Subject: Braking resistor for our hoist and conveyor drives

We build small hoists and conveyors. When a load is lowered or stopped, the motor feeds energy back into its drive, and the drive trips. We need an enclosed braking resistor to mount beside each drive, 4,000 a year.

The load returns up to 1.3 kW for 12 s, at most once every 4 minutes. The drive's chopper switches on at 745 V DC. The link can reach 800 V, and the chopper may carry 2.5 A at most. If the resistor overheats, it must open our contactor's control circuit (230 V AC, 2 A).

It hangs upright on a metal panel in still, dry air of up to 40 °C, with the cables coming from below. The panels are already drilled for four M4 screws, 72 mm apart across and 266 mm apart in height. The free space is 120 mm wide, 330 mm high and 110 mm deep. One fitter hangs it alone, so keep it under 2 kg.

The installer brings a screened cable of 11.5 mm diameter, a control cable of 7 mm and an earth wire of 5 mm. Conductors go up to 2.5 mm². He must be able to open and close the unit with a screwdriver while the cables stay connected. Protection is IP20, so no opening to live parts may pass a 12.5 mm ball. Every outer panel must be within 0.1 ohm of the earth point.

It should cost us no more than 50 euros to make. Our works has sheet-metal, machining, welding, moulding, coil-winding, potting and assembly departments. We buy castings, extrusions, technical ceramics, pressed and turned parts, rubber and standard electrical components from regular suppliers.

**Design reasoning**

**What the drive asks for**

The resistance comes first. At 800 V the chopper's 2.5 A allows no less than 320 ohm. To take 1.3 kW at 745 V, I need no more than 745² / 1,300 = 427 ohm. I choose 370 ohm, and 7% either way gives 344 to 396. Fully on at 745 V, that is 745² / 370 = 1,500 W. I size for it: 18 kJ in 12 s, or 75 W averaged over 240 s.

The pulse is the hard case. The wire will weigh about 7 g, and alone it would rise by 18,000 / (0.007 × 450), or more than 5,000 K. The heat must go into something heavier while the pulse lasts.

**Where 18 kJ goes**

One option is a bare wound ceramic tube in a vented box. A large enough tube could store the pulse, but it leaves wire at 800 V in the open behind the vents, and a broken end could arc to the cover. I bury the winding in cement inside an earthed aluminium housing instead. Core, cement and housing come to about 0.5 kg, so a pulse raises them by about 18,000 / (0.5 × 900) = 40 K. If the wire melts, it does so inside cement.

I use 0.25 mm nickel-chromium wire at 22.4 ohm per metre, so 370 ohm takes 16.5 m. On a 16 mm rod that is 324 turns. One rod at my spacing would need 188 mm of winding and make the unit about 390 mm long, against 330 allowed. Two rods in series, each with 162 turns over 94 mm, bring it to 296 mm.

Side by side, the rods would need a housing 60 mm wide, which doubles the hot contact with the base. I stack them, so the housing is 30 wide and 60 high. A third rod on top would add 25 mm and put the roof 100 mm from the panel, too close under a cover at the 110 mm limit.

The rods are steatite tubes with a 10 mm bore. A pulse heats the outside first and puts the inside in tension. I estimate 16 to 27 MPa at the bore, against about 45 that steatite bears; a solid rod would exceed that. This is still to be tested.

Stainless caps are pressed on the rods' ends, and the wire is welded to them. A strip joins two caps, and headed pins lead out from the other two. Pressed steatite holders centre the rods. The winding then has 4.75 mm of cement to the housing's side, or 4.25 mm with all the play taken up one way.

**Keeping the terminals cool**

Terminals beside the element would fit in 120 mm, but with 48 mm for them and 30 for the element, at most 40 remain for the three gaps. I put them in line, below the element, so the warm air rises away from them. The base is a hat section with its deck 15 mm off the panel, which leaves 14 mm of air behind it. Rows of slots cross the deck at both ends of the element; each leaves 14 mm or less of the 55 mm width to conduct heat.

The housing's ends are mitred. The roof stops short, and the floor runs on to carry one fastener at each end, with its nut or washer clear of the roof. The slots run 1.25 mm past the shanks, because 150 mm of aluminium, 180 K hotter, grows by 0.6 mm.

For the control circuit I buy a bimetal switch rated 140 °C, 250 V and 2.5 A. It stands on the deck close to the element's foot. Its leads run in their own sleeve, and a partition separates its terminals from the braking circuit's.

**A cover that comes off over connected cables**

Four screws would hold a plain box, but the fitter would have to juggle them on a vertical panel. I hook the upper end instead. The base's walls run on as two noses, and the cover rests on them through slits. It slides down to their shoulders, which takes a tongue 3 mm under the deck. One M4 screw holds the lower end.

The cable opening is an arch, open below, so the cover lifts away over the wires. With its edge guard it is 26 mm wide and 12 mm high. The three cables take 11.5 + 7 + 5 = 23.5 mm side by side.

The upper feet have keyholes and the lower feet open slots, so the fitter hangs the unit on four part-driven screws. Base and cover are 1 mm galvanised steel. Each millimetre of thickness weighs about 0.9 kg, so 2 mm sheet would bring the unit to 2.4 kg.

**Spending 50 euros**

I allow 20,000 euros for a die to cast a finned housing. Over one year's 4,000 units that is 5 euros each, a tenth of the budget. A plain extrusion, sawn and slotted, avoids it. Base and cover are punched with standard tools and folded, so most openings are simple squares and slots, and one sheet thickness serves both.

For the same reason I buy standard 35 mm rail and five rail terminals rather than tool a moulded block. The switch, fasteners, edge guard and wire are bought too. Caps and link are pressed from strip, pins cold-headed, and the end plate cut from mica on a steel-rule die. Only the rods' cap seats are ground after firing.

**Order of assembly**

1. Press the caps on the rods, weld on the pins, wind, weld and coat the wire. Weld the link, cement on the holders, crimp the leads.
2. Lute the end plate in the housing, slide in the rods, pour and cure the cement, bake it dry and seal it with silicone resin.
3. Set the nuts in the base, rivet on the rail, then fix the element. Its toothed nut earths it.
4. Fit the switch, earth screw and terminals. Clamp the switch's leads first, because the element's leads pass over them.
5. Form each element lead into an upright turn, which gives the length to draw a ferrule back, and clamp it.
6. Rivet the cover's corners, fit the guard, hook the cover on and screw it down. Test resistance, insulation and earth.

**Check against the brief**

- Braking power: met by calculation. The highest resistance, 396 ohm, rises by about 5% when hot and still takes 1,330 W, against 1,300 asked. Temperatures are to be tested in still air of 40 °C, the terminals' too: I estimate the housing at 200 °C at 75 W, and the leads' roots at 220 °C at most, against 260 °C for their PTFE.
- Chopper current: met, 800 / 344 = 2.3 A, against 2.5 A.
- Overheating: missed. The switch's rating meets 230 V and 2 A, but on the deck I can't count on it to open in time. With the chopper stuck on, the element gains up to 800² / 344 / (0.5 × 900) = 4.1 K a second, and the switch feels this only through the deck. It also resets itself, so the contactor circuit should need a manual restart, which I have yet to ask of the buyer. At 4.1 K a second the leads' roots can pass their PTFE's limit in (260 − 220) / 4.1 = 10 s, so the switch must move onto the element's housing, in a type rated above the 220 °C that the housing reaches after a normal pulse: 200 °C and half of the pulse's 40 K. Cement and housing delay it, so I don't count on 10 s: the leads also get the glass sleeves named at the end, good for (400 − 220) / 4.1 = 44 s. The switch's exact rating, its fixing to the housing clear of the live winding, and the route of its leads are to be worked out, and its response tested against that time. Neither the move nor the sleeves are in the model below yet, and both hold up its release.
- Size: met, 105 × 296 × 96 mm over rivet heads and noses, in a space of 120 × 330 × 110 mm.
- Mass: met, about 1.5 kg of the 2 kg allowed.
- Panel holes: met, 72 × 266 mm for M4.
- Cables: met at the arch for all three, but only side by side. Cores of 2.5 mm² must bend to a radius of about 5 mm between tie and terminal, where 7 is usual. They fit, but stiffly, so the bend stays open: the tie holes and the cover's lower wall must move down until 7 mm fits.
- Opening with cables connected: met, one screw.
- IP20: met. The grilles are 10.5 mm square; the tightest cases are the 12 mm arch and the 12 mm gap under the lower wall. Without its soft guard the arch is 13 mm high and 28 mm wide, but the cables fill 23.5 mm of that width. The 14 mm channel behind the deck does let a ball in, but no live part lies there, and the deck's openings are 6 mm wide at most.
- Earth, 0.1 ohm: to be tested on every panel.
- Cost: not costed. Parts and labour must be priced against the 50 euros before release. The extrusion, standard punching and bought terminals serve it.
- Volume: 4,000 a year suits these processes.

I accept two more weaknesses. The element's leads must be formed by hand, or the lower one sinks onto the deck's slots. That would press a lead at up to 800 V against punched edges, so both must get a sleeve of bare braided glass that bears 400 °C, which makes them a little stiffer to form. A sleeve wall of 0.5 mm would take each lead from 2.1 to 3.1 mm, so its passage in the cement and the 8.5 mm radius of its turn are still to be worked out. And a potted element can't be repaired, so a failed one means a new unit.

design.py (build123d, millimetres) builds the pieces and their assembly, and ends with product, the parts list, where each made piece names the folder of its shop programs. Its other words: bodies: what moves as one, the first standing still; joins: how the copies of a body hold; order: each copy with the way it comes from, and how far; stands: false if it is held, hung or bolted down; mounted: what a wall, door or bench holds; in_place: wound, tied or threaded where it sits; yearly: how many are made in a year; spec: the ratings, loads, sizes and flows of such a product; tools: tool points with their payload; harnesses: wires and cables with their ends, holds and runs, cut to length.

FILE: design.py
"""Enclosed braking resistor, 370 ohm, 75 W. The keyhole end is at y = 0, the terminals toward +y."""
from math import cos, pi, radians, sin, tan

from build123d import *


# Galvanised sheet
T, BEND_R = 1, 1
CORNER = BEND_R + T

# Base
BASE_L, BASE_W, FOOT_CHAMFER = 287, 91, 5
DECK_W, DECK_Z = 55, 15
FIX_PITCH, FIX_Y, FIX_SPAN, FIX_SLOT = 72, 10, 266, 5  # four M4 screws in the panel
KEYHOLE_D, KEYHOLE_Y = 10, 18
BREAK_W, BREAK_PITCH = 3, 5.6  # rows of slots that keep the heat from the ends
BREAK_FIELDS = ((5.6, 3), (188.5, 4))  # first row, number of rows
BREAK_ROWS = (((-11.75, 20.5), (11.75, 20.5)), ((-17.25, 13.5), (0, 15), (17.25, 13.5)))  # x, length
BREAKS = [(x, y + row * BREAK_PITCH, length) for y, rows in BREAK_FIELDS
          for row in range(rows) for x, length in BREAK_ROWS[row % 2]]
WALL_BREAK_X, WALL_BREAK_Z = 31, 11  # two rows go on down the walls into the feet
WALL_BREAK_Y = [BREAK_FIELDS[1][0] + row * BREAK_PITCH for row in (1, 3)]
LIP_W, NOTCH_Y = 31, 2.5  # the deck's end lies over the cover's tongue
# Two ears, folded back, steer the tongue in front of the lip as the cover is lowered
EAR_X, EAR_W, EAR_Y, EAR_L, EAR_ANGLE = 19, 4, CORNER - 0.2, 5.5, 130
# Each wall runs on through a slit of the cover, which lands on this nose and slides to its shoulder
NOSE_L, NOSE_Z, SHOULDER_Y, SHOULDER_Z = 9, 16, -4, 18
NOSE = ((0, 12.5), (-1.5, 12.5), (-1.5, SHOULDER_Z), (SHOULDER_Y, SHOULDER_Z), (SHOULDER_Y, NOSE_Z),
        (0.5 - NOSE_L, NOSE_Z), (-NOSE_L, NOSE_Z - 0.5), (-NOSE_L, 13), (0, 4))  # y, z
SHIELD_AT, SHIELD_SLOT = (3.3, 278), (20, 6)  # takes the installer's shield plate
TIE_Y, TIE_PITCH, TIE_COUNT, TIE_D = 263, 10, 5, 3  # for cable ties
COVER_NUT_AT, COVER_NUT_AF, COVER_NUT_HEAD, COVER_NUT_L = (-15, 278), 6, 0.5, 8.5
EARTH_AT, CLINCH_HOLE = (-19.5, 254), 5.4  # M4 clinch nut under the deck
SWITCH_AT = (-20, BREAK_FIELDS[1][0])
M4_HOLE, RIVET_HOLE = 4.5, 4.1

# Cover
COVER_W, COVER_L, COVER_Y, COVER_Z, SKIRT_Z = 103, 277, SHOULDER_Y - T, 96, 5
COVER_END, COVER_MID = COVER_Y + COVER_L, COVER_Y + COVER_L / 2
BRIDGE = 2.5  # the folds are slotted, and hang by bridges
END_SLOTS, END_SLOT_PITCH, SIDE_SLOTS = 8, 10.7, 13
SIDE_SLOT_PITCH = (COVER_L - 2 * CORNER - BRIDGE) / SIDE_SLOTS
NECK_W = END_SLOTS * END_SLOT_PITCH + BRIDGE
FLANGE_L, FLANGE_Z, FLANGE_GAP = 15, 93, 0.3
WALL_W = COVER_W - 2 * (T + FLANGE_GAP)
CORNER_RIVET_IN, CORNER_RIVET_Z = 8.5, 21.5
FLANGE_HOLE, SIDE_HOLE = 3.3, 4  # the hole under the rivet's head takes up the folds' scatter
CORNER_RIVET_Y = (COVER_Y + CORNER_RIVET_IN, COVER_END - CORNER_RIVET_IN)
GRILLE, GRILLE_PITCH, GRILLE_Z, GRILLE_COLUMNS, FRONT_ROWS, REAR_ROWS = 10.5, 12.5, 78, 7, 5, 4
LOW_ROW_Z = GRILLE_Z - FRONT_ROWS * GRILLE_PITCH
VENT, VENT_PITCH, VENT_Y, VENT_COUNT = 10, 13, 210, 16
TOP_ROWS, SIDE_ROWS, SIDE_VENT_Z = 3, 2, 17
SLIT_W, SLIT_Z, SLIT_LEAD = 3, NOSE_Z, 4.5
TONGUE_W, TONGUE_L, TONGUE_Z, TONGUE_HOLE, TONGUE_LEAD = 52, 8, 12.5, 4.1, 4
COVER_SLIDE = COVER_Y + TONGUE_L + 0.5  # so short that the rear wall stays clear of the cable ties
REAR_Z, ENTRY_W, ENTRY_Z = 12, 70, 28  # no gap round the base passes a ball of 12.5: IP20
TOE_X, TOE_Z = DECK_W / 2 + 0.3, 14.5  # two toes centre the rear wall on the deck
CABLE_X, CABLE_W, CABLE_R, LEG_W = 8, 28, 5, 3  # the cable arch, between two legs on the deck
TAB_W, TAB_L, TAB_Z, TAB_RELIEF, TAB_SLOT = 13, 12, DECK_Z + COVER_NUT_HEAD, 1.5, 6
TAB_X, TAB_TOP = CABLE_X - (CABLE_W + TAB_W) / 2 - LEG_W - TAB_RELIEF, TAB_Z + CORNER + 0.5
GUARD_T, GUARD_GRIP = 1, 2.5  # edge guard in the cable arch

# Resistor element, about its middle
CASE_L, CASE_W, CASE_H, CASE_MITRE, CASE_Y = 167, 30, 60, 17, 101
CASE_Z, CASE_RAKE = DECK_Z + CASE_H / 2, CASE_H * tan(radians(CASE_MITRE))
CASE_WALL, CASE_FLOOR, CASE_R, GROOVE = 2, 3, 0.5, 1
BORE_W, BORE_H = CASE_W - 2 * CASE_WALL, CASE_H - 2 * CASE_FLOOR
CASE_FIX = (5, 75)  # one slot at each end, on opposite sides
CASE_SLOT = (CASE_FIX[0], CASE_FIX[1] - 1)  # room for the housing to grow when hot
CASE_SCREW_AT, CASE_RIVET_AT = [(s * CASE_FIX[0], CASE_Y + s * CASE_FIX[1]) for s in (1, -1)]
FILL_FROM, FILL_TO = -64, 65.5  # from the end plate to where the leads come out
PLATE_T, PLATE_PLAY = 1, 0.2  # mica, its rim luted with cement
CORE_L, CORE_D, CORE_Z, CORE_CHAMFER = 103, 16, 12.5, 0.3  # two wound rods in series, one over the other
CORE_BORE = 10  # the rods are hollow, so that a pulse warms their walls through
CAP_H, CAP_T, CAP_R, CAP_GRIP = 6, 0.5, 1, 0.08  # flush with the rod, pressed up to its shoulder
SEAT_D, CAP_Y = CORE_D - 2 * CAP_T + CAP_GRIP, CORE_L / 2 + CAP_R + CAP_T
LINK_L, LINK_W = 35, 8
PIN_D, PIN_L, PIN_HEAD_D, PIN_HEAD_H, PIN_R = 3, 12, 5, 1, 0.2  # cold ends between caps and leads
BARREL_D, BARREL_L = 1.8, 5  # crimped on the lead's 1.5 mm2 conductor
SOCKET_D, SOCKET_H, HOLDER_WALL, HOLDER_FLOOR, HOLDER_PLAY = 16.4, 4, 1.8, 5, 0.5
SOCKET_EASE = 0.2  # each socket is longer outward, as the span over both strays in firing
HOLDER_W, HOLDER_H, FEET_APART, FEET_T = BORE_W - 0.6, BORE_H - 1, 40, 2.5
ROD_Y = FILL_FROM + HOLDER_FLOOR + CAP_T + CAP_Y  # the link stands on a holder, and that on the end plate
PIN_Y = ROD_Y + CAP_Y
OHMS, WATTS = 370, 75
WIRE_D, WIRE_OHMS = 0.25, 22.4  # NiCr 80/20, ohms a metre
WINDING_L, WINDING_LAP = 2 * (CAP_Y - CAP_H), 2  # between the caps, and on each
TURNS = round(1000 * OHMS / 2 / WIRE_OHMS / (pi * (CORE_D + WIRE_D)))  # on each rod, without those on the caps

# Slotted top-hat rail, EN 60715 TH 35 x 7.5
RAIL_L, RAIL_W, RAIL_H, RAIL_TROUGH, RAIL_R, RAIL_Y = 50, 35, 7.5, 27, 0.8, 223
RAIL_SLOT, RAIL_PITCH, RAIL_RIVET_X = (15, 5.3), 25, (14.5, -10.5)
RAIL_Z = DECK_Z + RAIL_H

# Terminals, from the rail's face
POLE_W, PARTITION_W, STOP_W, EARTH_X = 6, 1.5, 8, 17
POWER_X = [EARTH_X - n * POLE_W for n in (1, 2)]
PARTITION_X = POWER_X[1] - (POLE_W + PARTITION_W) / 2
SWITCH_X = [EARTH_X - PARTITION_W - n * POLE_W for n in (3, 4)]
STOP_X = SWITCH_X[1] - (POLE_W + STOP_W) / 2
POLE_H, METAL_W, CLAMP_Y, WIRE_Z, MARKER_W = 38, 4.4, 5.5, 18, 5.7
CAGE_L, CAGE_MOUTH, FUNNEL_W = 6, 3, 4.8  # for one DIN 46228-4 ferrule of 0.5 to 2.5 mm2 and its collar
POLE_SIDE = ((24, -4), (24, 9), (20, 9), (20, 11), (15.5, 11), (15.5, 32), (9.5, POLE_H))
STOP_SIDE = ((25, -4), (25, 9), (16, 13), (16, 33), (4, 33), (4, 35))
MARKER_SEAT, FOOT_GROOVE = Pos(0, 12.5, 35) * Rot(-45, 0, 0), (22, 9)

# Thermal switch and fasteners
SWITCH_AF, SWITCH_H, SWITCH_CAP_D, SWITCH_CAP_H = 10, 4, 8.8, 4
SWITCH_STUD = 6  # with a nut under the deck
M4, FLANGE_NUT_H, M4_WASHER_D, M4_WASHER_T = 4, 4.6, 9, 0.8
LOCK_D, LOCK_T = 7.6, 0.9
RIVET_D, CORNER_RIVET_D, WASHER_D, WASHER_T = 4, 3.2, 15, 1

# Element leads, both cut alike; their spare length is formed into one upright turn
LEAD_WIRE, LEAD_D, PULSE_AMPS = "1.5 mm2 PTFE 1000 V black", 2.1, 2  # nickel-plated copper, 260 C
LEAD_POTTED, LEAD_FREE = FILL_TO - PIN_Y - PIN_L, 102
LEAD_BEND_Y, LEAD_BEND_Z, LEAD_LEVEL_Y, LEAD_LEVEL_Z = 176, 11, 198, 42  # easy bends at the cement and the terminals
SLACK_R, SLACK_Y, SLACK_Z, SLACK_STEP = 8.5, 195.5, 56.5, 45
SLACK_ASIDE = (11, 12, 12, 12, 10, 7, 4, 1.5)  # how far the turn stands beside its terminal, at each step from its foot

# Switch leads, sleeved up to the fork before their terminals
SWITCH_WIRE, SWITCH_AMPS = "0.5 mm2 PTFE 600 V black", 2.5
SLEEVE_L, SLEEVE_ANGLE, SLEEVE_BOW, FORK_Y, FORK_L = 30, 30, (-7, 192, 31), 201, 9.5

UP = (Align.CENTER, Align.CENTER, Align.MIN)
DOWN = (Align.CENTER, Align.CENTER, Align.MAX)


def mirrored(half):
    """A whole outline from its right half."""
    return [*half, *[(-x, y) for x, y in reversed(half)]]


def folded(corners, radius=BEND_R, thickness=T):
    """The section of bent sheet, from the corners of its middle line."""
    with BuildSketch() as section:
        with BuildLine():
            FilletPolyline(*corners, radius=radius + thickness / 2)
        trace(line_width=thickness)
    return section.sketch


def vents(first, rows):
    """Staggered rows of squares: (across, y)."""
    return [(first + row * VENT_PITCH, VENT_Y - (n + row % 2 / 2) * VENT_PITCH)
            for row in range(rows) for n in range(VENT_COUNT - row % 2)]


def flange_slots(low):
    """Heights of the slots in the upright folds of an end wall."""
    count = int((FLANGE_Z - low) / END_SLOT_PITCH)
    return [FLANGE_Z - BRIDGE / 2 - (n + 0.5) * END_SLOT_PITCH for n in range(count)]


def make_base():
    wall, deck = (DECK_W - T) / 2, DECK_Z - T / 2
    notch = (DECK_W - LIP_W) / 2 - CORNER
    with BuildPart() as base:
        with BuildSketch(Plane.XZ):
            add(folded(mirrored([(BASE_W / 2, T / 2), (wall, T / 2), (wall, deck)])))
        extrude(amount=BASE_L, dir=(0, 1, 0))
        chamfer(base.edges().filter_by(Axis.Z).group_by(lambda e: round(abs(e.center().X), 1))[-1], FOOT_CHAMFER)
        with BuildSketch():  # feet: keyholes and open slots
            with GridLocations(FIX_PITCH, 0, 2, 1):
                with Locations((0, KEYHOLE_Y)):
                    Circle(KEYHOLE_D / 2)
                SlotCenterPoint((0, (FIX_Y + KEYHOLE_Y) / 2), (0, FIX_Y), FIX_SLOT)
                SlotCenterPoint((0, BASE_L), (0, FIX_Y + FIX_SPAN), FIX_SLOT)
        extrude(amount=T, mode=Mode.SUBTRACT)
        with BuildSketch(Plane.XY.offset(DECK_Z)):  # deck
            for x, y, length in BREAKS:
                with Locations((x, y)):
                    Rectangle(length, BREAK_W)
            with GridLocations(LIP_W + notch, 0, 2, 1):
                Rectangle(notch, 2 * NOTCH_Y)
            with Locations(CASE_RIVET_AT, *[(x, RAIL_Y) for x in RAIL_RIVET_X]):
                Circle(RIVET_HOLE / 2)
            with Locations(CASE_SCREW_AT, SWITCH_AT):
                Circle(M4_HOLE / 2)
            with Locations(EARTH_AT):
                Circle(CLINCH_HOLE / 2)
            with Locations((0, TIE_Y)), GridLocations(TIE_PITCH, 0, TIE_COUNT, 1):
                Circle(TIE_D / 2)
            with Locations(SHIELD_AT):
                Rectangle(*SHIELD_SLOT)
            with Locations(COVER_NUT_AT):
                RegularPolygon(COVER_NUT_AF / 2, 6, major_radius=False)
        extrude(amount=-T, mode=Mode.SUBTRACT)
        with Locations(*[(0, y) for y in WALL_BREAK_Y]):
            Box(2 * WALL_BREAK_X, BREAK_W, WALL_BREAK_Z, align=UP, mode=Mode.SUBTRACT)
        with BuildSketch(Plane.YZ.offset(-wall), Plane.YZ.offset(wall)):
            Polygon(*NOSE, align=None)
        extrude(amount=T / 2, both=True)
        with BuildSketch(Plane.YZ.offset(-EAR_X), Plane.YZ.offset(EAR_X)):
            with BuildLine():
                root = Line((NOTCH_Y, deck), (EAR_Y, deck))
                fold = JernArc(root @ 1, root % 1, BEND_R + T / 2, -EAR_ANGLE)
                PolarLine(fold @ 1, EAR_L, direction=fold % 1)
            trace(line_width=T)
        extrude(amount=EAR_W / 2, both=True)
    return base.part


def end_wall(low, rows):
    """A grille wall with its top fold and two flanges; its outer face is y = 0."""
    side, slot = (WALL_W - T) / 2, END_SLOT_PITCH - BRIDGE
    with BuildPart() as wall:
        with BuildSketch(Plane.XY.offset(low)):
            add(folded(mirrored([(side, FLANGE_L), (side, T / 2)])))
        extrude(amount=FLANGE_Z - low, dir=(0, 0, 1))
        with BuildSketch(Plane.YZ):
            add(folded([(T / 2, FLANGE_Z), (T / 2, COVER_Z - T / 2), (CORNER + T, COVER_Z - T / 2)]))
        extrude(amount=NECK_W / 2, both=True)
        with Locations((0, CORNER / 2, COVER_Z - CORNER / 2)), GridLocations(END_SLOT_PITCH, 0, END_SLOTS, 1):
            Box(slot, CORNER, CORNER, mode=Mode.SUBTRACT)
        with Locations(*[(0, CORNER / 2, z) for z in flange_slots(low)]), GridLocations(WALL_W - CORNER, 0, 2, 1):
            Box(CORNER, CORNER, slot, mode=Mode.SUBTRACT)
        with BuildSketch(Plane.XZ):
            with Locations((0, GRILLE_Z - (rows - 1) * GRILLE_PITCH / 2)):
                with GridLocations(GRILLE_PITCH, GRILLE_PITCH, GRILLE_COLUMNS, rows):
                    Rectangle(GRILLE, GRILLE)
        extrude(amount=-T, mode=Mode.SUBTRACT)
        with Locations((0, CORNER_RIVET_IN, CORNER_RIVET_Z)):
            Cylinder(FLANGE_HOLE / 2, COVER_W, rotation=(0, 90, 0), mode=Mode.SUBTRACT)
    return wall.part


def front_wall():
    """Its slits rest on the base's noses, and its tongue hooks under the deck."""
    slit = TONGUE_W / 2 + SLIT_W
    with BuildPart() as wall:
        add(end_wall(SKIRT_Z, FRONT_ROWS))
        with BuildSketch(Plane.XZ):
            Polygon(*mirrored([(slit + SLIT_LEAD, SKIRT_Z), (slit, SKIRT_Z + SLIT_LEAD), (slit, SLIT_Z)]), align=None)
        extrude(amount=-T, mode=Mode.SUBTRACT)
        with BuildSketch(Plane.YZ):
            add(folded([(T / 2, SLIT_Z), (T / 2, TONGUE_Z + T / 2), (TONGUE_L, TONGUE_Z + T / 2)]))
        extrude(amount=TONGUE_W / 2, both=True)
        chamfer(wall.edges().filter_by(Axis.Z).filter_by_position(Axis.Y, TONGUE_L - T, TONGUE_L + T), TONGUE_LEAD)
        with Locations((0, 0, LOW_ROW_Z)):
            with GridLocations(GRILLE_PITCH, 0, 3, 1):  # these run through the tongue's fold
                Box(GRILLE, 2 * TONGUE_HOLE, GRILLE, mode=Mode.SUBTRACT)
            with GridLocations((GRILLE_COLUMNS - 1) * GRILLE_PITCH, 0, 2, 1):
                Box(GRILLE, 2 * T, GRILLE, mode=Mode.SUBTRACT)
    return wall.part


def rear_wall():
    """It stands on the deck on both sides of the cable arch, with a toe beside each wall; its tab is screwed down."""
    with BuildPart() as wall:
        add(end_wall(REAR_Z, REAR_ROWS), rotation=(0, 0, 180))
        with BuildSketch(Plane.XZ):
            Polygon(*mirrored([(TOE_X, 0), (TOE_X, TOE_Z), (ENTRY_W / 2, TOE_Z), (ENTRY_W / 2, ENTRY_Z)]), align=None)
            with Locations((TAB_X - TAB_W / 2, DECK_Z)):
                Rectangle(TAB_W + TAB_RELIEF + CABLE_W + 2 * LEG_W, ENTRY_Z, align=Align.MIN, mode=Mode.SUBTRACT)
            with Locations((CABLE_X, 0)):
                RectangleRounded(CABLE_W, 2 * ENTRY_Z, CABLE_R)
            with Locations((TAB_X + TAB_RELIEF / 2, 0)):
                Rectangle(TAB_W + TAB_RELIEF, 2 * TAB_TOP)
        extrude(amount=T, mode=Mode.SUBTRACT)
        with BuildSketch(Plane.YZ.offset(TAB_X)):
            add(folded([(-T / 2, TAB_TOP), (-T / 2, TAB_Z + T / 2), (TAB_L, TAB_Z + T / 2)]))
        extrude(amount=TAB_W / 2, both=True)
        with BuildSketch(Pos(COVER_NUT_AT[0], COVER_NUT_AT[1] - COVER_END, TAB_Z)):
            SlotOverall(TAB_SLOT, M4_HOLE, rotation=90)
        extrude(amount=T, mode=Mode.SUBTRACT)
    return wall.part


def make_cover():
    side = (COVER_W - T) / 2
    with BuildPart() as cover:
        with BuildSketch(Plane.XZ.offset(-COVER_MID)):
            add(folded(mirrored([(side, SKIRT_Z), (side, COVER_Z - T / 2)])))
        extrude(amount=COVER_L / 2 - CORNER, both=True)
        with Locations((0, COVER_MID, COVER_Z - CORNER / 2)):
            with GridLocations(COVER_W - CORNER, SIDE_SLOT_PITCH, 2, SIDE_SLOTS):
                Box(CORNER, SIDE_SLOT_PITCH - BRIDGE, CORNER, mode=Mode.SUBTRACT)
        with BuildSketch(Plane.XY.offset(COVER_Z)):
            with Locations(*vents(-VENT_PITCH, TOP_ROWS)):
                Rectangle(VENT, VENT)
        extrude(amount=-T, mode=Mode.SUBTRACT)
        with BuildSketch(Plane.YZ):
            with Locations(*[(y, z) for z, y in vents(SIDE_VENT_Z, SIDE_ROWS)]):
                Rectangle(VENT, VENT)
            with Locations(*[(y, CORNER_RIVET_Z) for y in CORNER_RIVET_Y]):
                Circle(SIDE_HOLE / 2)
        extrude(amount=COVER_W / 2, both=True, mode=Mode.SUBTRACT)
        with Locations((0, COVER_Y)):
            add(front_wall())
        with Locations((0, COVER_END)):
            add(rear_wall())
    return cover.part


def bore_section(play=0):
    """The hollow of the extrusion, with a keying groove in roof and floor."""
    with BuildSketch() as section:
        RectangleRounded(BORE_W - 2 * play, BORE_H - 2 * play, CASE_R)
        with GridLocations(0, BORE_H - 2 * play, 1, 2):
            RegularPolygon(GROOVE, 4)
    return section.sketch


def make_housing():
    with BuildPart() as housing:
        with BuildSketch(Plane.XZ):
            RectangleRounded(CASE_W, CASE_H, CASE_R)
            add(bore_section(), mode=Mode.SUBTRACT)
        extrude(amount=CASE_L / 2, both=True)
        with BuildSketch(Plane.YZ):
            Polygon(*mirrored([(CASE_L / 2, -CASE_H / 2), (CASE_L / 2 - CASE_RAKE, CASE_H / 2)]), align=None)
        extrude(amount=CASE_W, both=True, mode=Mode.INTERSECT)
        with BuildSketch(Plane.XY.offset(-CASE_H / 2)):
            with PolarLocations(0, 2):
                SlotCenterPoint((CASE_FIX[0], CASE_L / 2), CASE_SLOT, M4_HOLE)
        extrude(amount=CASE_FLOOR, mode=Mode.SUBTRACT)
    return housing.part


def make_end_plate():
    with BuildPart() as plate:
        with BuildSketch(Plane.XZ):
            add(bore_section(PLATE_PLAY))
        extrude(amount=PLATE_T)
    return plate.part


def holder_body(width=HOLDER_W, height=HOLDER_H):
    """Two bosses and a web on two feet; its back is y = 0. Only the feet meet the housing, far from the live caps."""
    with BuildPart() as body:
        with BuildSketch(Plane.XZ) as outline:
            with GridLocations(0, 2 * CORE_Z, 1, 2):
                Circle(SOCKET_D / 2 + HOLDER_WALL)
            Rectangle(LINK_W + HOLDER_PLAY + 2 * HOLDER_WALL, 2 * CORE_Z)
            fillet(outline.vertices().filter_by(lambda v: abs(v.Y) < CORE_Z / 2), HOLDER_WALL)
        extrude(amount=-HOLDER_FLOOR - SOCKET_H)
        with BuildSketch(Plane.XZ):
            RectangleRounded(width, height, HOLDER_WALL)
            Rectangle(width, FEET_APART, mode=Mode.SUBTRACT)
        extrude(amount=-FEET_T)
    return body.part


def make_holder():
    """It centres both rods in the bore and sets their depth; the cement flows past its sides."""
    with BuildPart() as holder:
        add(holder_body())
        with BuildSketch(Plane.XZ.offset(-HOLDER_FLOOR)):  # sockets for the caps, and the link's channel
            with GridLocations(0, 2 * CORE_Z + SOCKET_EASE, 1, 2):
                SlotCenterToCenter(SOCKET_EASE, SOCKET_D, rotation=90)
            Rectangle(LINK_W + HOLDER_PLAY, 2 * CORE_Z)
        extrude(amount=-SOCKET_H, mode=Mode.SUBTRACT)
        with Locations(Plane.XZ), GridLocations(0, 2 * CORE_Z, 1, 2):
            Hole((PIN_D + HOLDER_PLAY) / 2)
    return holder.part


def make_core():
    with BuildPart() as core:
        Cylinder(SEAT_D / 2, CORE_L)
        chamfer(core.edges().filter_by(GeomType.CIRCLE), CORE_CHAMFER)
        Cylinder(CORE_D / 2, WINDING_L)
        Hole(CORE_BORE / 2)
    return core.part


def make_winding():
    """One layer of spaced turns, locked by a coat; the end turns lie on the caps."""
    with BuildPart() as winding:
        Cylinder(CORE_D / 2 + WIRE_D, WINDING_L + 2 * WINDING_LAP)
        Hole(CORE_D / 2)
    return winding.part


def make_cap():
    """A drawn cup, pressed on the rod's end; the wire is welded to its wall."""
    with BuildPart() as cap:
        Cylinder(CORE_D / 2, CAP_H, align=DOWN)
        fillet(cap.edges().sort_by(Axis.Z)[-1], CAP_R + CAP_T)
        offset(amount=-CAP_T, openings=cap.faces().sort_by(Axis.Z)[0])
    return cap.part


def make_link():
    with BuildPart() as link:
        with BuildSketch(Plane.XZ):
            RectangleRounded(LINK_W, LINK_L, CAP_R)
        extrude(amount=CAP_T)
    return link.part


def make_pin():
    """Its head is welded on a cap and lies under the holder, which takes a pull on the lead."""
    with BuildPart() as pin:
        Cylinder(PIN_HEAD_D / 2, PIN_HEAD_H, align=UP)
        Cylinder(PIN_D / 2, PIN_L, align=UP)
        fillet(pin.edges().filter_by(GeomType.CIRCLE), PIN_R)
        with Locations((0, 0, PIN_L)):
            Hole(BARREL_D / 2, BARREL_L)
    return pin.part


RODS = [Pos(0, ROD_Y, z) * Rot(-90, 0, 0) for z in (CORE_Z, -CORE_Z)]
CAPS = [rod * Rot(turn, 0, 0) * Pos(0, 0, CAP_Y) for rod in RODS for turn in (0, 180)]
PINS, LINK = CAPS[::2], Pos(0, ROD_Y - CAP_Y)
HOLDERS = [Pos(0, PIN_Y + PIN_HEAD_H + HOLDER_FLOOR) * Rot(0, 0, 180), Pos(0, FILL_FROM)]


def make_fill():
    with BuildPart() as fill:
        with BuildSketch(Plane.XZ.offset(-FILL_TO)):
            add(bore_section())
        extrude(amount=FILL_TO - FILL_FROM)
        with Locations(*HOLDERS):
            # The play at their sockets and feet is left free of cement
            add(holder_body(CASE_W, CASE_H), mode=Mode.SUBTRACT)
        with Locations(*RODS):
            Cylinder(CORE_D / 2, CORE_L, mode=Mode.SUBTRACT)
            add(make_winding(), mode=Mode.SUBTRACT)
        with Locations(*PINS):  # pins and leads
            Cylinder(PIN_D / 2, PIN_L, align=UP, mode=Mode.SUBTRACT)
            Cylinder(LEAD_D / 2, PIN_L + LEAD_POTTED, align=UP, mode=Mode.SUBTRACT)
    return fill.part


# Bought: rail, terminals, thermal switch and edge guard

def make_rail():
    wall = (RAIL_TROUGH - T) / 2
    with BuildPart() as rail:
        with BuildSketch(Plane.YZ):
            add(folded(mirrored([(RAIL_W / 2, RAIL_H - T / 2), (wall, RAIL_H - T / 2), (wall, T / 2)]), RAIL_R))
        extrude(amount=RAIL_L / 2, both=True)
        with BuildSketch(), GridLocations(RAIL_PITCH, 0, 2, 1):
            SlotOverall(*RAIL_SLOT)
        extrude(amount=T, mode=Mode.SUBTRACT)
    return rail.part


def rail_block(side, width):
    """A slice with a DIN foot for the EN 60715 rail, whose face is z = 0."""
    with BuildPart() as block:
        with BuildSketch(Plane.YZ):
            Polygon(*mirrored(side), align=None)
            Rectangle(RAIL_W + 0.2, T + 0.2, align=(Align.CENTER, Align.MAX), mode=Mode.SUBTRACT)
            Rectangle(RAIL_W - 3, RAIL_H, align=(Align.CENTER, Align.MAX), mode=Mode.SUBTRACT)
        extrude(amount=width / 2, both=True)
    return block.part


def slotted_screw(d, low, top):
    with BuildPart() as screw:
        with Locations((0, 0, top)):
            Cylinder(d / 2, top - low, align=DOWN)
            Box(0.7, d, 2, mode=Mode.SUBTRACT)
    return screw.part


def screw_foot(d, top):
    """A screw with the jaws that it draws against the rail's lips."""
    with BuildPart() as foot:
        add(rail_block(((RAIL_W / 2 + 2, -3), (RAIL_W / 2 + 2, 2)), METAL_W))
        add(slotted_screw(d, 0, top))
    return foot.part


def marker_beads(width):
    with BuildPart() as beads:
        with BuildSketch(Plane.YZ):
            with GridLocations(4, 0, 2, 1):
                Rectangle(0.8, 1, align=(Align.CENTER, Align.MAX))
                with Locations((0, -1)):
                    Circle(0.7)
        extrude(amount=width / 2, both=True)
    return beads.part


def make_clamp(earth=False):
    """A terminal's metal: a bar with two screw clamps; the earth terminal's grips the rail."""
    with BuildPart() as clamp:
        with Locations((0, 0, WIRE_Z + 4)):
            Box(METAL_W, 2 * CLAMP_Y, 6, align=UP)
        with GridLocations(0, 2 * CLAMP_Y, 1, 2):
            add(slotted_screw(3.8, WIRE_Z, POLE_H - 4))
            with Locations((0, 0, WIRE_Z)):
                Box(METAL_W, CAGE_L, 10)
                Box(CAGE_MOUTH, CAGE_L, CAGE_MOUTH, mode=Mode.SUBTRACT)
        if earth:
            add(screw_foot(3.8, POLE_H - 3))
        else:
            Hole(1.25)  # for a jumper
    return clamp.part


def make_terminal(earth=False):
    with BuildPart() as terminal:
        add(rail_block(POLE_SIDE, POLE_W))
        add(make_clamp(earth), mode=Mode.SUBTRACT)
        with Locations((0, 0, POLE_H)):
            with GridLocations(0, 2 * CLAMP_Y, 1, 2):
                Hole(2.3, 8)
            Box(4.8, 5, 10, align=DOWN, mode=Mode.SUBTRACT)
        with PolarLocations(0, 2):
            with Locations((0, CLAMP_Y + 7, WIRE_Z)):  # wire entry
                Box(FUNNEL_W, 8, 6, mode=Mode.SUBTRACT)
            with Locations((0, *FOOT_GROOVE)):  # for a screwdriver, to lever it off the rail
                Box(METAL_W, 1, 3, mode=Mode.SUBTRACT)
            with Locations(MARKER_SEAT):
                add(marker_beads(POLE_W), mode=Mode.SUBTRACT)
    return terminal.part


def make_marker():
    with BuildPart() as marker:
        Box(MARKER_W, 8.5, 0.8, align=UP)
        fillet(marker.edges().filter_by(Axis.Z), 0.5)
        add(marker_beads(MARKER_W))
    return marker.part


def make_partition():
    return rail_block(POLE_SIDE, PARTITION_W)


def make_stop_screw():
    return screw_foot(5, 32)


def make_end_stop():
    with BuildPart() as stop:
        add(rail_block(STOP_SIDE, STOP_W))
        add(make_stop_screw(), mode=Mode.SUBTRACT)
        with Locations((0, 0, 33)):
            Hole(3, 4)
            with GridLocations(0, 20, 1, 2), GridLocations(3, 3.7, 2, 3):  # ribbed marker channel
                Box(2.2, 3, 3, mode=Mode.SUBTRACT)
    return stop.part


def make_thermal_switch():
    with BuildPart() as switch:
        with BuildSketch():
            RegularPolygon(SWITCH_AF / 2, 6, major_radius=False, rotation=30)
        extrude(amount=SWITCH_H)
        Cylinder(M4 / 2, SWITCH_STUD, align=DOWN)
    return switch.part


def make_switch_cap():
    with BuildPart() as cap:
        with Locations((0, 0, SWITCH_H)):
            Cylinder(SWITCH_CAP_D / 2, SWITCH_CAP_H, align=UP)
        fillet(cap.edges().sort_by(Axis.Z)[-1], 0.6)
    return cap.part


def make_edge_guard():
    """A U-section, bent round the cable arch from deck to deck; the wall's middle is y = 0."""
    with BuildPart() as guard:
        for grow, half, mode in ((GUARD_GRIP, T / 2 + GUARD_T, Mode.ADD), (GUARD_GRIP, T / 2, Mode.SUBTRACT),
                                 (0, T / 2, Mode.ADD), (-GUARD_T, T + GUARD_T, Mode.SUBTRACT)):
            with BuildSketch(Plane.XZ):
                RectangleRounded(CABLE_W + 2 * grow, 2 * (ENTRY_Z - DECK_Z + grow), CABLE_R + grow)
            extrude(amount=half, both=True, mode=mode)
        split(bisect_by=Plane.XY)
    return guard.part


# Bought: fasteners

def make_screw(length):
    """ISO 7045 M4."""
    with BuildPart() as screw:
        Cylinder(4, 3.1, align=UP)
        fillet(screw.edges().sort_by(Axis.Z)[-1], 1.7)
        Cylinder(M4 / 2, length, align=DOWN)
        with Locations((0, 0, 3.1)), PolarLocations(0, 2, angular_range=180):
            Box(4.4, 1, 2, align=DOWN, mode=Mode.SUBTRACT)
    return screw.part


def make_flange_nut():
    with BuildPart() as nut:
        with BuildSketch():
            RegularPolygon(3.5, 6, major_radius=False)
        extrude(amount=FLANGE_NUT_H)
        Cylinder(5, 0.8, align=UP)  # its underside has teeth
        Hole(M4 / 2)
    return nut.part


def make_rivet_nut():
    """As set, with its fold under the deck."""
    with BuildPart() as nut:
        for across, height in ((COVER_NUT_AF, -COVER_NUT_L), (COVER_NUT_AF + 0.8, COVER_NUT_HEAD)):
            with BuildSketch():
                RegularPolygon(across / 2, 6, major_radius=False)
            extrude(amount=height)
        with Locations((0, 0, -T)):
            Cylinder(4, 1.2, align=DOWN)
        with Locations((0, 0, COVER_NUT_HEAD)):
            CounterBoreHole(M4 / 2, 2.35, 4.5)
    return nut.part


def make_clinch_nut():
    with BuildPart() as nut:
        Cylinder(3.95, 2, align=UP)
        Cylinder(CLINCH_HOLE / 2, 0.9, align=DOWN)
        Hole(M4 / 2)
    return nut.part


def make_washer(d, thickness, bore=4.3):
    with BuildPart() as washer:
        Cylinder(d / 2, thickness, align=UP)
        Hole(bore / 2)
    return washer.part


def make_rivet(d, grip):
    """A dome-head blind rivet as set; the head bears on z = 0."""
    with BuildPart() as rivet:
        with BuildSketch(Plane.XZ):
            with BuildLine():
                Polyline((1.05 * d, 0), (d / 2, 0), (d / 2, -grip), (0.72 * d, -grip), (0.55 * d, -grip - 0.7 * d))
                RadiusArc((0.55 * d, -grip - 0.7 * d), (0, -grip - 1.2 * d), 0.6 * d)
                Line((0, -grip - 1.2 * d), (0, 0.3 * d))
                RadiusArc((0, 0.3 * d), (1.05 * d, 0), 2 * d)
            make_face()
        revolve(axis=Axis.Z)
        Cylinder(0.3 * d, d, align=UP, mode=Mode.SUBTRACT)
    return rivet.part

if __name__ == "__main__":
    deck, under = Pos(0, 0, DECK_Z), Pos(0, 0, DECK_Z - T) * Rot(180, 0, 0)
    element, row = Pos(0, CASE_Y, CASE_Z), Pos(0, RAIL_Y, RAIL_Z)
    corners = [Pos(s * COVER_W / 2, y, CORNER_RIVET_Z) * Rot(0, s * 90, 0)
               for s in (-1, 1) for y in CORNER_RIVET_Y]
    core, winding, cap, pin, holder = make_core(), make_winding(), make_cap(), make_pin(), make_holder()
    nut, lock_washer = make_flange_nut(), make_washer(LOCK_D, LOCK_T, bore=4.1)
    terminal, clamp, marker, washer = make_terminal(), make_clamp(), make_marker(), make_washer(WASHER_D, WASHER_T)
    rail_rivet, corner_rivet = make_rivet(RIVET_D, 2 * T + WASHER_T), make_rivet(CORNER_RIVET_D, 2 * T + FLANGE_GAP)
    assembly = Compound(children=[
        Pos() * make_base(),  # Base-1
        Pos() * make_cover(),  # Cover-1
        *[place * corner_rivet for place in corners],  # Corner rivet
        Pos(*COVER_NUT_AT) * deck * make_rivet_nut(),  # Rivet nut-1
        Pos(*COVER_NUT_AT, TAB_Z + T) * lock_washer,  # Lock washer-1
        Pos(*COVER_NUT_AT, TAB_Z + T + LOCK_T) * make_screw(12),  # Cover screw-1
        Pos(CABLE_X, COVER_END - T / 2) * deck * make_edge_guard(),  # Edge guard-1
        element * make_housing(),  # Element housing-1
        element * Pos(0, FILL_FROM) * make_end_plate(),  # End plate-1
        *[element * rod * core for rod in RODS],  # Core
        *[element * rod * winding for rod in RODS],  # Resistance winding
        *[element * place * cap for place in CAPS],  # Terminal cap
        *[element * place * pin for place in PINS],  # Terminal pin
        *[element * place * holder for place in HOLDERS],  # Rod holder
        element * LINK * make_link(),  # Series link-1
        element * make_fill(),  # Cement fill-1
        Pos(*CASE_RIVET_AT) * under * make_rivet(RIVET_D, T + CASE_FLOOR + WASHER_T),  # Housing rivet-1
        Pos(*CASE_RIVET_AT, CASE_FLOOR) * deck * washer,  # Rivet washer-1
        Pos(*CASE_SCREW_AT) * under * make_screw(10),  # Housing screw-1
        Pos(*CASE_SCREW_AT, CASE_FLOOR) * deck * nut,  # Serrated nut-1
        Pos(*SWITCH_AT) * deck * make_thermal_switch(),  # Thermal switch-1
        Pos(*SWITCH_AT) * deck * make_switch_cap(),  # Thermal switch cap-1
        Pos(*SWITCH_AT) * under * nut,  # Serrated nut-2
        Pos(*EARTH_AT) * under * make_clinch_nut(),  # Earth nut-1
        Pos(*EARTH_AT) * deck * make_washer(M4_WASHER_D, M4_WASHER_T),  # Earth washer-1
        Pos(*EARTH_AT, M4_WASHER_T) * deck * lock_washer,  # Lock washer-2
        Pos(*EARTH_AT, M4_WASHER_T + LOCK_T) * deck * make_screw(8),  # Earth screw-1
        Pos(0, RAIL_Y) * deck * make_rail(),  # Rail-1
        *[Pos(x, RAIL_Y, T) * deck * washer for x in RAIL_RIVET_X],  # Rivet washer
        *[Pos(x, RAIL_Y, T + WASHER_T) * deck * rail_rivet for x in RAIL_RIVET_X],  # Rail rivet
        Pos(EARTH_X, 0) * row * make_terminal(earth=True),  # Earth terminal-1
        Pos(EARTH_X, 0) * row * make_clamp(earth=True),  # Earth terminal clamp-1
        *[Pos(x, 0) * row * terminal for x in POWER_X],  # Power terminal
        *[Pos(x, 0) * row * terminal for x in SWITCH_X],  # Signal terminal
        *[Pos(x, 0) * row * clamp for x in POWER_X],  # Power terminal clamp
        *[Pos(x, 0) * row * clamp for x in SWITCH_X],  # Signal terminal clamp
        Pos(PARTITION_X, 0) * row * make_partition(),  # Partition-1
        Pos(STOP_X, 0) * row * make_end_stop(),  # End stop-1
        Pos(STOP_X, 0) * row * make_stop_screw(),  # End stop screw-1
        *[Pos(x, 0) * row * MARKER_SEAT * marker for x in (EARTH_X, *POWER_X, *SWITCH_X)],  # Marker
    ])


def ferrule(clamp, x, after):
    """An insulated ferrule, DIN 46228-4, alone in the inner clamp of the terminal at x."""
    return {"on": clamp, "by": "ferrule", "at": [x, RAIL_Y - CLAMP_Y - CAGE_L / 2, RAIL_Z + WIRE_Z], "out": FRONT,
            "after": after}


def slack_turn(x):
    """Over the switch's leads, up and back, then down to the level of the terminal at x."""
    turn = [(x - aside, radians(n * SLACK_STEP)) for n, aside in enumerate(SLACK_ASIDE)]
    return [*[[u, SLACK_Y + SLACK_R * sin(a), SLACK_Z - SLACK_R * cos(a)] for u, a in turn],
            [x, LEAD_LEVEL_Y, LEAD_LEVEL_Z]]


def element_leads():
    """Crimped in the pins and potted; formed by hand and clamped after the switch's leads, which lie under them."""
    ends, holds, runs, wires = {}, {}, [], []
    for n, x, rod, side in zip((1, 2), POWER_X, (2, 1), (-1, 1)):
        net, pin, cement, z = f"R{n}", f"pin{rod}", f"cement{rod}", CASE_Z + side * CORE_Z
        ends[pin] = {"on": f"Terminal cap-{2 * rod - 1}", "drawn": f"Terminal pin-{rod}", "by": "crimp",
                     "at": [0, CASE_Y + PIN_Y + PIN_L, z], "out": BACK}
        ends[net] = ferrule(f"Power terminal clamp-{n}", x, "Marker-1")
        holds[cement] = {"by": "Cement fill-1", "at": [0, CASE_Y + FILL_TO - LEAD_POTTED / 2, z], "along": BACK,
                         "after": "Cement fill-1"}
        way = [[0, LEAD_BEND_Y, CASE_Z + side * LEAD_BEND_Z], *slack_turn(x)]
        runs += [[pin, LEAD_POTTED / 2, cement],
                 {"via": [cement, LEAD_POTTED / 2 + LEAD_FREE, *way, net], "dressed": True}]
        wires.append([net, f"{pin}.1", f"{net}.1", LEAD_WIRE, PULSE_AMPS])
    return {"name": "Element leads", "after": "Rod holder-1",
            "ends": ends, "holds": holds, "runs": runs, "wires": wires}


def switch_leads():
    """The switch's own pair, in one silicone-glass sleeve: a second insulation from the braking circuit."""
    out = Vector(RIGHT).rotate(Axis.Z, SLEEVE_ANGLE)
    root = Vector(*SWITCH_AT, DECK_Z + SWITCH_H + SWITCH_CAP_H / 2) + out * SWITCH_CAP_D / 2
    return {"name": "Switch leads", "after": "Serrated nut-2",
            "ends": {"switch": {"on": "Thermal switch cap-1", "by": "lead", "at": list(root), "out": list(out)},
                     "T1": ferrule("Signal terminal clamp-1", SWITCH_X[0], "End stop-1"),
                     "T2": ferrule("Signal terminal clamp-2", SWITCH_X[1], "End stop-1")},
            "holds": {"fork": {"at": [sum(SWITCH_X) / 2, FORK_Y, RAIL_Z + WIRE_Z], "along": BACK}},
            "runs": [{"via": ["switch", SLEEVE_L, list(SLEEVE_BOW), "fork"], "cover": "sleeve"},
                     ["fork", FORK_L, "T1"], ["fork", FORK_L, "T2"]],
            "wires": [[f"T{n}", f"switch.{n}", f"T{n}.1", SWITCH_WIRE, SWITCH_AMPS] for n in (1, 2)]}


def made(folder, material, finish):
    return {"folder": folder, "material": material, "finish": finish}


def steel(name, **more):
    return {"bought": name, "material": "mild steel", "finish": "zinc steel", **more}


def plastic(name, colour):
    return {"bought": name, "material": "PA6 V0", "finish": f"{colour} plastic"}


def m4(male, start, end):
    return [{"male": male, "d": 4, "pitch": 0.7, "from": [0, 0, start], "to": [0, 0, end]}]


def put(way, travel, *copies):
    return {"put": list(copies), "from": way, "travel": travel}


SHEET = "galvanised steel DX51D"
EARTH_UNIT = "rail earth terminal 4 mm2, screw foot"
POWER_UNIT, SIGNAL_UNIT = [f"rail terminal 4 mm2 32 A 800 V, 6 wide, {colour}" for colour in ("grey", "yellow")]
STOP_UNIT = "screw end clamp for 35 mm rail, 8 wide"
SWITCH_UNIT = "bimetal thermal cut-out switch 140 C, opens when hot, 250 V 2.5 A, M4 stud, with 0.5 mm2 leads"
ABOVE, BELOW, LEFT, RIGHT, FRONT, BACK = [0, 0, 1], [0, 0, -1], [-1, 0, 0], [1, 0, 0], [0, -1, 0], [0, 1, 0]

product = {
    "name": "Enclosed braking resistor, 370 ohm 75 W",
    "yearly": 4000,
    "pieces": {
        "Base": made("base", SHEET, "zinc steel"),
        "Cover": made("cover", SHEET, "zinc steel"),
        "Rail": steel("DIN rail EN 60715 TH 35 x 7.5, slotted, cut to 50"),
        "Element housing": made("housing", "aluminium 6063-T6", "aluminium"),
        "End plate": made("end_plate", "mica sheet", "#b5a582 plastic"),
        "Rod holder": made("holder", "ceramic steatite", "ceramic"),
        "Core": made("core", "ceramic steatite", "ceramic"),
        "Resistance winding": made("winding", "nichrome", "stainless steel"),
        "Terminal cap": made("cap", "stainless steel 304", "stainless steel"),
        "Terminal pin": made("pin", "stainless steel 304", "stainless steel"),
        "Series link": made("link", "stainless steel 304", "stainless steel"),
        "Cement fill": made("fill", "cement", "#c9c4bc plastic"),  # inorganic, for high temperatures
        "Earth terminal": plastic(EARTH_UNIT, "#1f6b3a"),
        "Earth terminal clamp": steel(EARTH_UNIT),
        "Power terminal": plastic(POWER_UNIT, "#77777a"),
        "Power terminal clamp": steel(POWER_UNIT),
        "Signal terminal": plastic(SIGNAL_UNIT, "#f0c22c"),
        "Signal terminal clamp": steel(SIGNAL_UNIT),
        "Partition": plastic("end plate for 4 mm2 rail blocks, 1.5 thick", "#f0c22c"),
        "End stop": plastic(STOP_UNIT, "black"),
        "End stop screw": steel(STOP_UNIT),
        "Marker": plastic("clip-in marker tag, 6 wide", "white"),
        "Thermal switch": {"bought": SWITCH_UNIT, "material": "aluminium", "finish": "aluminium",
                           "threads": m4(True, 0, -SWITCH_STUD)},
        "Thermal switch cap": {"bought": SWITCH_UNIT, "material": "PPS-GF40", "finish": "#1c1c30 plastic"},
        "Corner rivet": steel("steel blind rivet 3.2 x 6, low dome", set=True),
        "Rail rivet": steel("steel blind rivet 4 x 8, low dome", set=True),
        "Housing rivet": steel("steel blind rivet 4 x 10, low dome", set=True),
        "Rivet washer": steel("rivet washer 4.3 x 15 x 1"),
        "Rivet nut": steel("hexagonal blind rivet nut M4, small head", threads=m4(False, -4, -COVER_NUT_L), set=True),
        "Serrated nut": steel("serrated flange nut M4, class 8, zinc plated", threads=m4(False, 0, FLANGE_NUT_H)),
        "Cover screw": {"bought": "ISO7045 M4x12"},
        "Housing screw": {"bought": "ISO7045 M4x10"},
        "Earth screw": {"bought": "ISO7045 M4x8"},
        "Earth washer": {"bought": "ISO7089 M4"},
        "Earth nut": {"bought": "CLINCH M4"},
        "Lock washer": steel("spring lock washer M4, DIN 127 B, 4.1 x 7.6 x 0.9", material="spring steel"),
        "Edge guard": {"bought": "U edge trim for 1 mm sheet", "material": "silicone", "finish": "black rubber"},
    },
    "bodies": {"frame": ["Base-1"]},
    "joins": [
        ["Earth nut-1", "Base-1", "press"],
        ["Rivet nut-1", "Base-1", "crimp"],  # its shank is folded out under the deck
        *[[f"Core-{(n + 1) // 2}", f"Terminal cap-{n}", "press"] for n in range(1, 5)],
        *[[f"Terminal cap-{n}", f"Resistance winding-{(n + 1) // 2}", "weld"] for n in range(1, 5)],  # spot welds
        *[[f"Terminal cap-{n}", "Series link-1", "weld"] for n in (2, 4)],  # spot welds, from one side
        *[[f"Terminal pin-{n}", f"Terminal cap-{2 * n - 1}", "weld"] for n in (1, 2)],  # stud welds
        *[[f"Resistance winding-{n}", f"Core-{n}", "linked"] for n in (1, 2)],
        # "glue" is the inorganic cement: plate and holders are set with it first, then it is poured
        ["End plate-1", "Element housing-1", "glue"],
        *[[f"Rod holder-{2 - n % 2}", f"Terminal cap-{n}", "glue"] for n in range(1, 5)],
        *[["Cement fill-1", copy, "glue"]
          for copy in ("Element housing-1", "End plate-1", "Rod holder-1", "Rod holder-2")],
        ["Earth terminal clamp-1", "Rail-1", "clamp"],  # its steel jaws earth the rail
        ["End stop-1", "Rail-1", "clamp"],
        ["Edge guard-1", "Cover-1", "glue"],  # silicone adhesive
        *[[f"Marker-{n}", pole, "snap"] for n, pole in enumerate(
            ("Earth terminal-1", "Power terminal-1", "Power terminal-2", "Signal terminal-1", "Signal terminal-2"), 1)],
    ],
    # The outer clamps and the earth screw are the installer's; earth goes on through rail, base and screws
    "harnesses": [element_leads(), switch_leads()],
    "order": [
        *[{"group": f"rod {n}", "steps": [
            {"put": [f"Core-{n}"]},
            put(BACK, 15, f"Terminal cap-{2 * n - 1}"),
            put(FRONT, 15, f"Terminal cap-{2 * n}"),
            put(BACK, 15, f"Terminal pin-{n}"),
            {"put": [f"Resistance winding-{n}"], "in_place": "wound"}]} for n in (1, 2)],
        {"group": "rods", "steps": [
            {"put": ["Series link-1"]},
            *[put(BACK, 15, f"@rod {n}") for n in (1, 2)],
            put(FRONT, 15, "Rod holder-2"),
            put(BACK, 25, "Rod holder-1")]},
        {"group": "element", "steps": [
            {"put": ["Element housing-1"]},
            put(FRONT, 30, "End plate-1"),
            put(BACK, 160, "@rods"),
            {"put": ["Cement fill-1"], "in_place": "poured"}]},
        {"group": "cover", "steps": [
            {"put": ["Cover-1"]},
            put(LEFT, 15, "Corner rivet-1", "Corner rivet-2"),
            put(RIGHT, 15, "Corner rivet-3", "Corner rivet-4"),
            put(BELOW, 25, "Edge guard-1")]},
        {"put": ["Base-1"]},
        put(BELOW, 20, "Earth nut-1"),
        put(ABOVE, 20, "Rivet nut-1"),
        put(ABOVE, 20, "Rail-1"),
        put(ABOVE, 20, "Rivet washer-2", "Rivet washer-3"),
        put(ABOVE, 20, "Rail rivet-1", "Rail rivet-2"),
        put(ABOVE, 20, "@element"),
        put(FRONT, 40, "Rivet washer-1"),
        put(BELOW, 30, "Housing rivet-1", "Housing screw-1"),
        put(ABOVE, 70, "Serrated nut-1"),
        put(ABOVE, 70, "Thermal switch-1", "Thermal switch cap-1"),
        put(BELOW, 20, "Serrated nut-2"),
        put(ABOVE, 20, "Earth washer-1"),
        put(ABOVE, 20, "Lock washer-2"),
        put(ABOVE, 20, "Earth screw-1"),
        put(LEFT, 60, "Earth terminal-1", "Earth terminal clamp-1"),
        *[put(LEFT, 60, f"Power terminal-{n}", f"Power terminal clamp-{n}") for n in (1, 2)],
        put(LEFT, 60, "Partition-1"),
        *[put(LEFT, 60, f"Signal terminal-{n}", f"Signal terminal clamp-{n}") for n in (1, 2)],
        put(LEFT, 60, "End stop-1", "End stop screw-1"),
        put([0, 1, 1], 10, *[f"Marker-{n}" for n in range(1, 6)]),
        {"put": ["@cover"], "path": [[0, -COVER_SLIDE, 0], [0, 0, 100]]},
        put(ABOVE, 100, "Lock washer-1"),
        put(ABOVE, 100, "Cover screw-1"),
    ],
    "stands": False,  # it can lie on its feet, but in use it is screwed to a metal panel
    "mounted": ["Base-1"],
    "spec": {
        "size": [105, 295, 96], "grams": 1480, "ip": 20, "cooling": "AN",
        # Highest DC voltage, current in a pulse, mean power; ka, bil_kv and hot are estimates
        "ohms": OHMS, "volts": 800, "amps": PULSE_AMPS, "hz": 0, "ka": 5, "bil_kv": 6,
        "watts": WATTS, "watts_lost": WATTS,
        # At 75 W; a full pulse takes the wire to about 400 C, and the leads' roots to 220 C at most
        "hot": {"Resistance winding-1": 300, "Resistance winding-2": 300, "Element housing-1": 200},
        "mates": [["Rail-1", "DIN rail"], ["Earth terminal-1", "DIN foot"], ["Power terminal-1", "DIN foot"],
                  ["Signal terminal-1", "DIN foot"], ["Earth nut-1", "M4"], ["Base-1", f"holes {FIX_PITCH}"]],
        "swap": {"pull": ABOVE, "grip": "Base-1", "release": "cover screw and cover, wires, then four M4 panel screws",
                 "live": False, "tools": True},
    },
}
